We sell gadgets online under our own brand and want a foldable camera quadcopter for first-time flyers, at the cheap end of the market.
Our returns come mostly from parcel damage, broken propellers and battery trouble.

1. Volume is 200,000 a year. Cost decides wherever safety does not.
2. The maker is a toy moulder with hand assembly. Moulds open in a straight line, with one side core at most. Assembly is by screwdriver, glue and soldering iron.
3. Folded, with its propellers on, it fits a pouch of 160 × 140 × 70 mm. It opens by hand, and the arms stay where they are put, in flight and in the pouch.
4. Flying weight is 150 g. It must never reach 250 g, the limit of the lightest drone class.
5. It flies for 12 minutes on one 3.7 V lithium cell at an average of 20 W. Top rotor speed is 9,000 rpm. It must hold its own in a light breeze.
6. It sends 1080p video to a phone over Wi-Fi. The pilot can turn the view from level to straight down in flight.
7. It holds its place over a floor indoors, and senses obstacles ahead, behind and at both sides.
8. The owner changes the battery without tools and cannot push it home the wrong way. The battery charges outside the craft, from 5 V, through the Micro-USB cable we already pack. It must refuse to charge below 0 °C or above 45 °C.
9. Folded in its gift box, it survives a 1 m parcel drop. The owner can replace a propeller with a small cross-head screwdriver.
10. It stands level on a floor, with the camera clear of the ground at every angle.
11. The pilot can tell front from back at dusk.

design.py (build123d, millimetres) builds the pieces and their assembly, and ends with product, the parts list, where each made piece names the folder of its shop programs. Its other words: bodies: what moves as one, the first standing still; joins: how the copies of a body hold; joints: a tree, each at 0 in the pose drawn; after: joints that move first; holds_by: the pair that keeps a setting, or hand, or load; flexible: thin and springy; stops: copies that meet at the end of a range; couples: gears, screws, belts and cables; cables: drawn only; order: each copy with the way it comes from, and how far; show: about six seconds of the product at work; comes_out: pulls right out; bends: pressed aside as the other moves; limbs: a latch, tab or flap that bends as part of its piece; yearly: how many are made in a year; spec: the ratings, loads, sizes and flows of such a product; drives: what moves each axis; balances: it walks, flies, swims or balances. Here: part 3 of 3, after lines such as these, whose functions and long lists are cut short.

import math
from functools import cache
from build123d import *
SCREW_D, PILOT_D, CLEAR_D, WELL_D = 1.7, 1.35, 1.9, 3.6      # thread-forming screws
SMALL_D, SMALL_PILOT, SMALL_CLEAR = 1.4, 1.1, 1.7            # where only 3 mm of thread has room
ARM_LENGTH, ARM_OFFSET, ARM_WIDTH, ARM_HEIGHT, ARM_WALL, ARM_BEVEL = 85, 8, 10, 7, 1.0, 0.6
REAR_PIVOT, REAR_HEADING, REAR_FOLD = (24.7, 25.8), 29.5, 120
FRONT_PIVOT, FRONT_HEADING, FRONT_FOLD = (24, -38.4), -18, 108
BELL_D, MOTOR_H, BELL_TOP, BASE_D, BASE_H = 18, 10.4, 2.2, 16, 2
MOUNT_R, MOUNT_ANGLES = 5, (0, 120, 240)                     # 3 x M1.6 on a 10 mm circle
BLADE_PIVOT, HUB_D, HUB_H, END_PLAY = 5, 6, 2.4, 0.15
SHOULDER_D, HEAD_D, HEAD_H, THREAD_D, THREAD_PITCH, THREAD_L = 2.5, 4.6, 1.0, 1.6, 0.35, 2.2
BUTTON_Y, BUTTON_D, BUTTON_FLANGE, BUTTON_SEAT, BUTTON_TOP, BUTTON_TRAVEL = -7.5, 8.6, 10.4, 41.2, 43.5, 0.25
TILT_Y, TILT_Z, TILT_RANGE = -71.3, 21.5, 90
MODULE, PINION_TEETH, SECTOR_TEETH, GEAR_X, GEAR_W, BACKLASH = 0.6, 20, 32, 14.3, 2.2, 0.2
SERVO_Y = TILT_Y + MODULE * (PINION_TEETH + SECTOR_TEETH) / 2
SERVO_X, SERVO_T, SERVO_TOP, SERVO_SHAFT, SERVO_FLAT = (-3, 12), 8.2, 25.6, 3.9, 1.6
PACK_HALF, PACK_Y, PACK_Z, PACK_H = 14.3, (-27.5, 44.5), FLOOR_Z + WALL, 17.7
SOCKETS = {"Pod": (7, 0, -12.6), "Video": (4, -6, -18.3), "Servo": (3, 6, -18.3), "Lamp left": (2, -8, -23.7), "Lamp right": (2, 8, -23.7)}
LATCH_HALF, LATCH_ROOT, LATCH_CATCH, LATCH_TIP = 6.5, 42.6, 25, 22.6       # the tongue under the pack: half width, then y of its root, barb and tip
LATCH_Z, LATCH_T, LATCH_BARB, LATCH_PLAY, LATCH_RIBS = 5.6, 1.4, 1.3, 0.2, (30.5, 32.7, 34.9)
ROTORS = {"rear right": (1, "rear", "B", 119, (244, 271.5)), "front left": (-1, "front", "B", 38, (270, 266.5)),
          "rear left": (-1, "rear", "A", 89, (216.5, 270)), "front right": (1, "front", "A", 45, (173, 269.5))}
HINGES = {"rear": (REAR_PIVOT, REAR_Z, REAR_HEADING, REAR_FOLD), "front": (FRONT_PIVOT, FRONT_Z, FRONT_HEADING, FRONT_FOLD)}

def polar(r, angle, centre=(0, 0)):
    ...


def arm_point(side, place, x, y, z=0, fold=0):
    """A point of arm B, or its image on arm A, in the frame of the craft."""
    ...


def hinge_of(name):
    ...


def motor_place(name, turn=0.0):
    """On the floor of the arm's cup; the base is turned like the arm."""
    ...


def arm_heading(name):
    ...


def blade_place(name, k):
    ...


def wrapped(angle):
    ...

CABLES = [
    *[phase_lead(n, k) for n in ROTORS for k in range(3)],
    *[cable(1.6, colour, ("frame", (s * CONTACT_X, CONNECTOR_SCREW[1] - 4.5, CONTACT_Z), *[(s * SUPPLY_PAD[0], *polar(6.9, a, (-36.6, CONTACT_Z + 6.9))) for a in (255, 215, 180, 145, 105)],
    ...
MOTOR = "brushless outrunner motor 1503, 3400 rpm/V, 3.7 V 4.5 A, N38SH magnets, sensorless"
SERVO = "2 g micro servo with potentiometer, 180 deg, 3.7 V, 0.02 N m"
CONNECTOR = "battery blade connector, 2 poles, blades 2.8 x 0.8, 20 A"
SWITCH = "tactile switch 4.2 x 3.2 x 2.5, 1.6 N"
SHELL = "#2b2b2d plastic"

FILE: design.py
BLADE_SWING = (-130.5, 131.5)   # from straight out until the blade meets the other blade, or its screw; leading edge first is positive
STOWED = (-126, 50, 18)         # the two blades from straight out, and the pair from the line of the arm


def copies(name, first, last=None):
    return [f"{name}-{i}" for i in range(first, (last or first) + 1)]


def moulded(name, material="ABS", finish=SHELL):
    return {name: {"folder": name.lower().replace(" ", "_"), "material": material, "finish": finish}}


def rotor_parts(name):
    """The copies on one corner of the craft."""
    i, hand = list(ROTORS).index(name), ROTORS[name][2]
    j = i % 2
    return {"arm": f"Arm {hand}-{j + 1}", "lid": f"{'Front wire' if j else 'Wire'} cover {hand}-1", "leaf": f"Detent spring-{i + 1}", "wave": f"Wave washer-{i + 1}", "shim": f"Hinge shim-{i + 1}",
            "stator": [f"Motor {p}-{i + 1}" for p in ("base", "stator", "winding")] + copies("Motor bearing", 2 * i + 1, 2 * i + 2),
            "rotor": [f"Motor {p}-{i + 1}" for p in ("bell", "shaft", "flux ring", "magnets")], "blades": copies(f"Propeller blade {hand}", 2 * j + 1, 2 * j + 2),
            "pins": copies("Blade screw with nylon patch", 2 * i + 1, 2 * i + 2), "mount": copies("Motor screw with nylon patch", 3 * i + 1, 3 * i + 3),
            "screws": copies("Cover screw", 2 * i + 1, 2 * i + 2) + (copies("Leg screw", i, i + 1) if j else [])}


def spin(name):
    return 1 if ROTORS[name][2] == "B" else -1


def blade_value(name, k, angle=0):
    """The value of a blade's joint at which it stands at this angle from straight out."""
    return spin(name) * angle - wrapped(ROTORS[name][4][k] - ROTORS[name][3] - 180 * k)


def stowed(name):
    first, second, splay = STOWED
    bell = arm_heading(name) + 180 + spin(name) * (90 - (first + second) / 2 - splay)
    return {f"{name} blade 1": blade_value(name, 0, first), f"{name} blade 2": blade_value(name, 1, second), f"{name} rotor": wrapped(bell - ROTORS[name][3])}


def rotor_joints(name):
    (side, place), parts = hinge_of(name), rotor_parts(name)
    neighbour = next(n for n in ROTORS if hinge_of(n) == (side, "rear"))
    first = {**stowed(neighbour), f"{neighbour} fold": REAR_FOLD} if place == "front" else {}
    return [{"name": f"{name} fold", "type": "hinge", "on": "frame", "moves": f"{name} arm", "at": arm_point(side, place, 0, 0, ARM_HEIGHT / 2), "axis": [0, 0, -spin(name)],
             "range": [0, HINGES[place][3]], "holds_by": [parts["leaf"], parts["arm"]], "after": {**stowed(name), **first}},
            {"name": f"{name} rotor", "type": "hinge", "on": f"{name} arm", "moves": f"{name} bell", "at": tuple((motor_place(name) * Pos(0, 0, MOTOR_H / 2)).position), "axis": [0, 0, 1]},
            *[{"name": f"{name} blade {k + 1}", "type": "hinge", "on": f"{name} bell", "moves": f"{name} propeller blade {k + 1}", "at": tuple(blade_place(name, k).position + Vector(0, 0, HUB_H / 2)), "axis": [0, 0, 1],
               "range": sorted(blade_value(name, k, a) for a in BLADE_SWING), "after": {f"{name} blade {2 - k}": blade_value(name, 1 - k)}, "holds_by": "load"} for k in (0, 1)]]


def step(put, way=(0, 0, 1), travel=20):
    return {"put": [put] if isinstance(put, str) else put, "from": list(way), "travel": travel}


def arm_group(name):
    parts = rotor_parts(name)
    return [{"group": f"{name} arm", "steps": [{"put": [parts["arm"]]}, step(parts["stator"] + parts["rotor"]), step(parts["mount"], BELOW), step(parts["lid"], BELOW), step(parts["screws"], BELOW)]},
            step(parts["wave"], travel=40), step(parts["shim"], travel=40), step(f"@{name} arm", travel=45)]


BELOW, RIGHT = (0, 0, -1), (1, 0, 0)
PARTS = {n: rotor_parts(n) for n in ROTORS}
PLUGS = ["Pod plug-1", "Video plug-1", "Servo plug-1", *copies("Lamp plug", 1, 2)]
OPEN = {f"{n} blade {k + 1}": blade_value(n, k) for n in ROTORS for k in (0, 1)}
TURNS = 1440

product = {
    "name": "Folding brushless camera quadcopter (toy drone)",
    "yearly": 200000,
    "pieces": {
        **{k: v for name in ("Lower shell", "Upper shell", "Nose cover", "Belly cover", "Battery tunnel", "Power button", "Wire cover A", "Wire cover B",
                             "Front wire cover A", "Front wire cover B", "Pod base", "Pod cover", "Camera top", "Camera bottom", "Battery case", "Battery lid") for k, v in moulded(name).items()},
        **moulded("Arm A", "PA6-GF30"), **moulded("Arm B", "PA6-GF30"),
        **moulded("Propeller blade A", "PA6", "#3a3a3c plastic"), **moulded("Propeller blade B", "PA6", "#3a3a3c plastic"), **moulded("Tail lens", "PC", "#d9dcf2 plastic"),
        **moulded("Tilt pinion", "acetal (POM)", "white plastic"), **moulded("Tilt sector", "acetal (POM)", "white plastic"),
        "Detent spring": {"folder": "detent_spring", "material": "stainless spring steel 301", "finish": "stainless steel", "flexible": True},
        "Blade screw with nylon patch": {"folder": "blade_screw", "material": "cold-heading steel C10C", "finish": "nickel",
                                         "threads": [{"male": True, "d": THREAD_D, "pitch": THREAD_PITCH, "from": [0, 0, -THREAD_PITCH], "to": [0, 0, -THREAD_L]}]},
        "Barometer foam": {"folder": "barometer_foam", "material": "foam", "finish": "dark grey foam"},
        **{f"{n} board": {"folder": f"{n.lower()}_board", "material": "FR4", "finish": "green plastic"} for n in ("Main", "Pod", "Battery", "Charging")},
        "Motor base": {"bought": MOTOR, "material": "aluminium 6061-T6", "finish": "aluminium", "grams": 1.0,
                       "threads": [{"male": False, "d": THREAD_D, "pitch": THREAD_PITCH, "from": [*polar(MOUNT_R, a), 0], "to": [*polar(MOUNT_R, a), BASE_H]} for a in MOUNT_ANGLES]},
        "Motor stator": {"bought": MOTOR, "material": "electrical steel M270-35A", "finish": "green paint", "grams": 1.7},
        "Motor winding": {"bought": MOTOR, "material": "copper", "finish": "copper", "grams": 1.0},
        "Motor bearing": {"bought": MOTOR, "material": "bearing steel 100Cr6", "finish": "steel", "grams": 0.2},
        "Motor shaft": {"bought": MOTOR, "material": "stainless steel 420", "finish": "steel", "grams": 0.25},
        "Motor bell": {"bought": MOTOR, "material": "aluminium 6061-T6", "finish": "aluminium", "grams": 1.05,
                       "threads": [{"male": False, "d": THREAD_D, "pitch": THREAD_PITCH, "from": [x, 0, MOTOR_H], "to": [x, 0, MOTOR_H - BELL_TOP]} for x in (BLADE_PIVOT, -BLADE_PIVOT)]},
        "Motor flux ring": {"bought": MOTOR, "material": "steel DC01", "finish": "nickel", "grams": 1.45},
        "Motor magnets": {"bought": MOTOR, "material": "neodymium", "finish": "nickel", "grams": 0.55},
        "Hinge shim": {"bought": "acetal shim washer 5.6 x 9.5 x 0.3", "material": "acetal (POM)", "finish": "black plastic", "grams": 0.02},
        "Wave washer": {"bought": "single-wave (curved) spring washer 5.8 x 9.5 x 0.25, 0.8 free, 16 N at 0.5", "material": "spring steel", "finish": "blackened steel", "flexible": True, "grams": 0.09},
        "Lead sleeve": {"bought": "PVC cable sleeve 1.6 x 2.8, 4.4 long", "material": "PVC", "finish": "black plastic", "grams": 0.02},
        "Infrared emitter": {"bought": "infrared LED 5 mm, 940 nm, 1.3 V 0.03 W, formed leads", "finish": "#3b3f4a plastic", "grams": 0.25},
        "Infrared receiver": {"bought": "infrared receiver module 38 kHz, round head, 3.3 V, formed leads", "finish": "#120d14 plastic", "grams": 0.25},
        "Headlamp": {"bought": "LED 3", "finish": "white plastic"},
        "Camera module": {"bought": "camera module 8 x 8, 1080p, with lens and flat cable", "finish": "#101014 plastic", "grams": 0.5},
        "Flow camera": {"bought": "optical flow camera module 8 x 8, 480p, with flat cable", "finish": "#101014 plastic", "grams": 0.4},
        "Video module": {"bought": "Wi-Fi video module for two cameras, 3.7 V 1.2 W", "finish": "blue plastic", "grams": 3},
        "Servo case": {"bought": SERVO, "finish": "dark blue plastic", "grams": 2.0},
        "Servo shaft": {"bought": SERVO, "material": "acetal (POM)", "finish": "white plastic", "grams": 0.1},
        "Battery cell": {"bought": "lithium polymer pouch cell 142553, 3.7 V 1.8 Ah, 10 C", "finish": "aluminium", "grams": 35},
        "Cell thermistor": {"bought": "NTC bead thermistor 10k, B 3435, formed leads", "finish": "black plastic", "grams": 0.04},
        "Battery socket": {"bought": "battery blade socket for boards, 2 poles, blades 2.8 x 0.8, 20 A", "finish": "black plastic", "grams": 0.6},
        "Connector body": {"bought": CONNECTOR, "material": "PA6-GF30", "finish": "black plastic", "grams": 0.45},
        "Connector contact": {"bought": CONNECTOR, "material": "brass C260", "finish": "brass", "grams": 0.24},
        "Switch body": {"bought": SWITCH, "finish": "steel", "grams": 0.05},
        "Switch plunger": {"bought": SWITCH, "finish": "black plastic", "grams": 0.01},
        **{f"{n.split()[0]} plug": {"bought": f"JST SH connector, {poles} poles, socket and keyed plug, 1 A", "finish": "white plastic", "grams": 0.03 * poles} for n, (poles, _, _) in SOCKETS.items()},
        "Motor screw with nylon patch": {"bought": "ISO7045 M1.6x3", "finish": "blackened steel"},
        **{f"{n} screw": {"bought": f"TAPPING {d}x{length}", "finish": "blackened steel"}
           for d, length, names in ((SMALL_D, 4, "Cover Leg Board Video Charger"), (SCREW_D, 5, "Shell Belly Tunnel Connector Battery Camera Gear"), (SCREW_D, 8, "Pivot Pod")) for n in names.split()},
    },
    "bodies": {
        "frame": ["Lower shell-1"],
        **{f"{n} arm": [p["arm"], p["lid"], *p["stator"], *p["mount"], *p["screws"]] for n, p in PARTS.items()},
        **{f"{n} bell": p["rotor"] + p["pins"] for n, p in PARTS.items()},
        **{f"{n} propeller blade {k + 1}": [p["blades"][k]] for n, p in PARTS.items() for k in (0, 1)},
        "camera": ["Camera top-1", "Camera bottom-1", "Camera module-1", "Camera screw-1", "Tilt sector-1", "Gear screw-1"],
        "pinion": ["Servo shaft-1", "Tilt pinion-1", "Gear screw-2"],
        "battery": ["Battery case-1", "Battery lid-1", "Battery cell-1", "Battery board-1", "Battery socket-1", "Charging board-1", "Cell thermistor-1",
                    *copies("Battery screw", 1, 2), *copies("Charger screw", 1, 2)],
        "button": ["Power button-1", "Switch plunger-1"],  # the button only rests on the plunger, and can lift off it by BUTTON_LIFT
    },
    "joins": [
        ["Battery lid-1", "Battery case-1", "glue"],  # solvent cement on the rim
        ["Battery cell-1", "Battery case-1", "glue"], ["Flow camera-1", "Lower shell-1", "glue"], ["Barometer foam-1", "Main board-1", "glue"],  # double-sided tape
        ["Servo case-1", "Lower shell-1", "glue"], ["Cell thermistor-1", "Battery cell-1", "glue"], ["Tail lens-1", "Upper shell-1", "glue"],
        *[[c, "Lower shell-1", "glue"] for c in copies("Headlamp", 1, 2)], *[[c, "Battery tunnel-1", "glue"] for c in copies("Lead sleeve", 1, 4)],
        ["Battery socket-1", "Battery board-1", "solder"], ["Cell thermistor-1", "Charging board-1", "solder"], ["Switch body-1", "Main board-1", "solder"],
        *[[c, "Pod board-1", "solder"] for c in ("Infrared receiver-1", *copies("Infrared emitter", 1, 4))],
        *[[c, "Main board-1", "solder"] for c in PLUGS],
    ],
    "joints": [
        *[joint for n in ROTORS for joint in rotor_joints(n)],
        {"name": "camera tilt", "type": "hinge", "on": "frame", "moves": "camera", "at": [0, TILT_Y, TILT_Z], "axis": [1, 0, 0], "range": [0, TILT_RANGE]},
        {"name": "servo", "type": "hinge", "on": "frame", "moves": "pinion", "at": [SERVO_X[1], SERVO_Y, TILT_Z], "axis": [1, 0, 0]},
        {"name": "battery slide", "type": "slide", "on": "frame", "moves": "battery", "at": [0, 0, PACK_Z + PACK_H / 2], "axis": [0, 1, 0], "range": [0, 75], "comes_out": True,
         "after": {"battery latch": 4.5}, "holds_by": ["Battery case-1", "Belly cover-1"]},
        {"name": "power button", "type": "slide", "on": "frame", "moves": "button", "at": [0, BUTTON_Y, BUTTON_SEAT], "axis": [0, 0, -1], "range": [0, BUTTON_TRAVEL], "holds_by": ["Switch body-1", "Switch plunger-1"]},
    ],
    "limbs": [{"name": "battery latch", "of": "Battery case-1", "box": [[-LATCH_HALF - 0.5, LATCH_TIP - 0.5, LATCH_Z - LATCH_BARB - 0.5], [LATCH_HALF + 0.5, LATCH_ROOT - 0.6, LATCH_Z + LATCH_T + 0.5]],
               "at": [0, LATCH_ROOT - 0.6, LATCH_Z + LATCH_T / 2], "axis": [-1, 0, 0], "range": [0, 5]}],
    "stops": [
        *[{"joint": f"{n} fold", "at": at, "between": [p["arm"], "Lower shell-1"]} for n, p in PARTS.items() for at in (0, HINGES[ROTORS[n][1]][3])],
        *[{"joint": f"{n} blade {k + 1}", "at": blade_value(n, k, a), "between": [p["blades"][k], p[other][1 - k]]} for n, p in PARTS.items() for k in (0, 1) for a, other in zip(BLADE_SWING, ("blades", "pins"))],
        {"joint": "battery slide", "at": 0, "between": ["Battery case-1", "Battery tunnel-1"]},
        {"joint": "power button", "at": BUTTON_TRAVEL, "between": ["Switch plunger-1", "Switch body-1"]},
    ],
    "bends": [[p["leaf"], p["arm"]] for p in PARTS.values()],
    "couples": [{"follows": "servo", "drive": "camera tilt", "ratio": -SECTOR_TEETH / PINION_TEETH, "between": ["Tilt pinion-1", "Tilt sector-1"]}],
    "drives": [
        *[{"joint": f"{n} rotor", "by": [p["stator"][1], p["rotor"][0]], "rated": 0.005, "peak": 0.009, "speed": 54000} for n, p in PARTS.items()],  # 2.8 mN m/A at 2 A and 3.6 A
        {"joint": "camera tilt", "by": ["Servo case-1", "Servo shaft-1"], "rated": 0.01, "peak": 0.025, "speed": 40},
    ],
    "balances": True,
    "cables": CABLES,
    "order": [
        {"put": ["Lower shell-1"]},

        {"group": "camera", "steps": [{"put": ["Camera bottom-1"]}, step("Camera module-1"), step("Camera top-1"), step("Camera screw-1", BELOW), step("Tilt sector-1", RIGHT, 10), step("Gear screw-1", RIGHT, 10)]},
        {"group": "servo", "steps": [{"put": ["Servo case-1", "Servo shaft-1"]}, step("Tilt pinion-1", RIGHT, 10), step("Gear screw-2", RIGHT, 10)]},
        {"group": "tilt drive", "steps": [{"put": ["@camera"]}, step("@servo", (0, 1, 0), 10)]}, step("@tilt drive", travel=35),  # lowered together, with their teeth in mesh
        *[s for n in ROTORS if "rear" in n for s in arm_group(n)], step([PARTS[n]["leaf"] for n in ROTORS if "rear" in n], travel=35),  # each spring is pushed down beside its ring
        {"group": "tunnel", "steps": [{"put": ["Battery tunnel-1"]}, step(["Connector body-1", *copies("Connector contact", 1, 2)], BELOW), step(copies("Connector screw", 1, 2), BELOW)]},
        step("@tunnel", travel=35), step(copies("Tunnel screw", 1, 4), travel=35),
        *[s for n in ROTORS if "front" in n for s in arm_group(n)], step([PARTS[n]["leaf"] for n in ROTORS if "front" in n]), step(copies("Lead sleeve", 1, 4)),
        {"group": "main board", "steps": [{"put": ["Main board-1"]}, step(["Switch body-1", "Switch plunger-1"]), step([*PLUGS, "Barometer foam-1"])]},
        step("@main board"), step(copies("Board screw", 1, 4)), step(copies("Headlamp", 1, 2)), step("Nose cover-1", travel=25), step(copies("Shell screw", 3, 4), BELOW, 40),
        {"group": "pod board", "steps": [{"put": ["Pod board-1"]}, step(["Infrared receiver-1", *copies("Infrared emitter", 1, 4)])]},
        {"group": "top", "steps": [{"put": ["Upper shell-1"]}, step("Tail lens-1"), step("Pod base-1"), step("@pod board"), step("Pod cover-1"), step(copies("Pod screw", 1, 2), BELOW, 35),
                                   step("Power button-1", BELOW, 35)]},
        step("@top", travel=40), step([*copies("Pivot screw", 1, 4), *copies("Shell screw", 1, 2)], BELOW, 40),
        # the closed body is turned over, and the leads that hang from the floor's slot are plugged into the video module before it is screwed down
        step(["Video module-1", "Flow camera-1"], BELOW), step(copies("Video screw", 1, 2), BELOW), step("Belly cover-1", BELOW), step(copies("Belly screw", 1, 4), BELOW),
        *[step([p["blades"][k] for p in PARTS.values()]) for k in (0, 1)], step([c for p in PARTS.values() for c in p["pins"]]),
        {"group": "battery board", "steps": [{"put": ["Battery board-1"]}, step("Battery socket-1")]},
        {"group": "charging board", "steps": [{"put": ["Charging board-1"]}, step("Cell thermistor-1")]},
        {"group": "battery", "steps": [{"put": ["Battery case-1"]}, step("Battery cell-1"), step("@charging board"), step(copies("Charger screw", 1, 2)),
                                       step("@battery board"), step(copies("Battery screw", 1, 2)), step("Battery lid-1")]},
        step("@battery", (0, 1, 0), 80),
    ],
    "show": [
        {"move": {"power button": BUTTON_TRAVEL}, "seconds": 0.2}, {"move": {"power button": 0, **OPEN}, "light": True, "seconds": 0.7},
        {"move": {"camera tilt": TILT_RANGE, **{f"{n} rotor": spin(n) * TURNS / 2 for n in ROTORS}}, "seconds": 1.4, "steady": True},
        {"move": {"camera tilt": 0, **{f"{n} rotor": spin(n) * TURNS + stowed(n)[f"{n} rotor"] for n in ROTORS}}, "seconds": 1.4, "steady": True},
        {"move": {k: v for n in ROTORS for k, v in stowed(n).items() if "blade" in k}, "seconds": 0.6},
        {"move": {f"{n} fold": REAR_FOLD for n in ROTORS if "rear" in n}, "seconds": 0.9}, {"move": {f"{n} fold": FRONT_FOLD for n in ROTORS if "front" in n}, "seconds": 0.9},
    ],
    "spec": {"grams": 150, "volts": 3.7, "watts": 20, "run_hours": 0.2, "rpm": 9000},
}
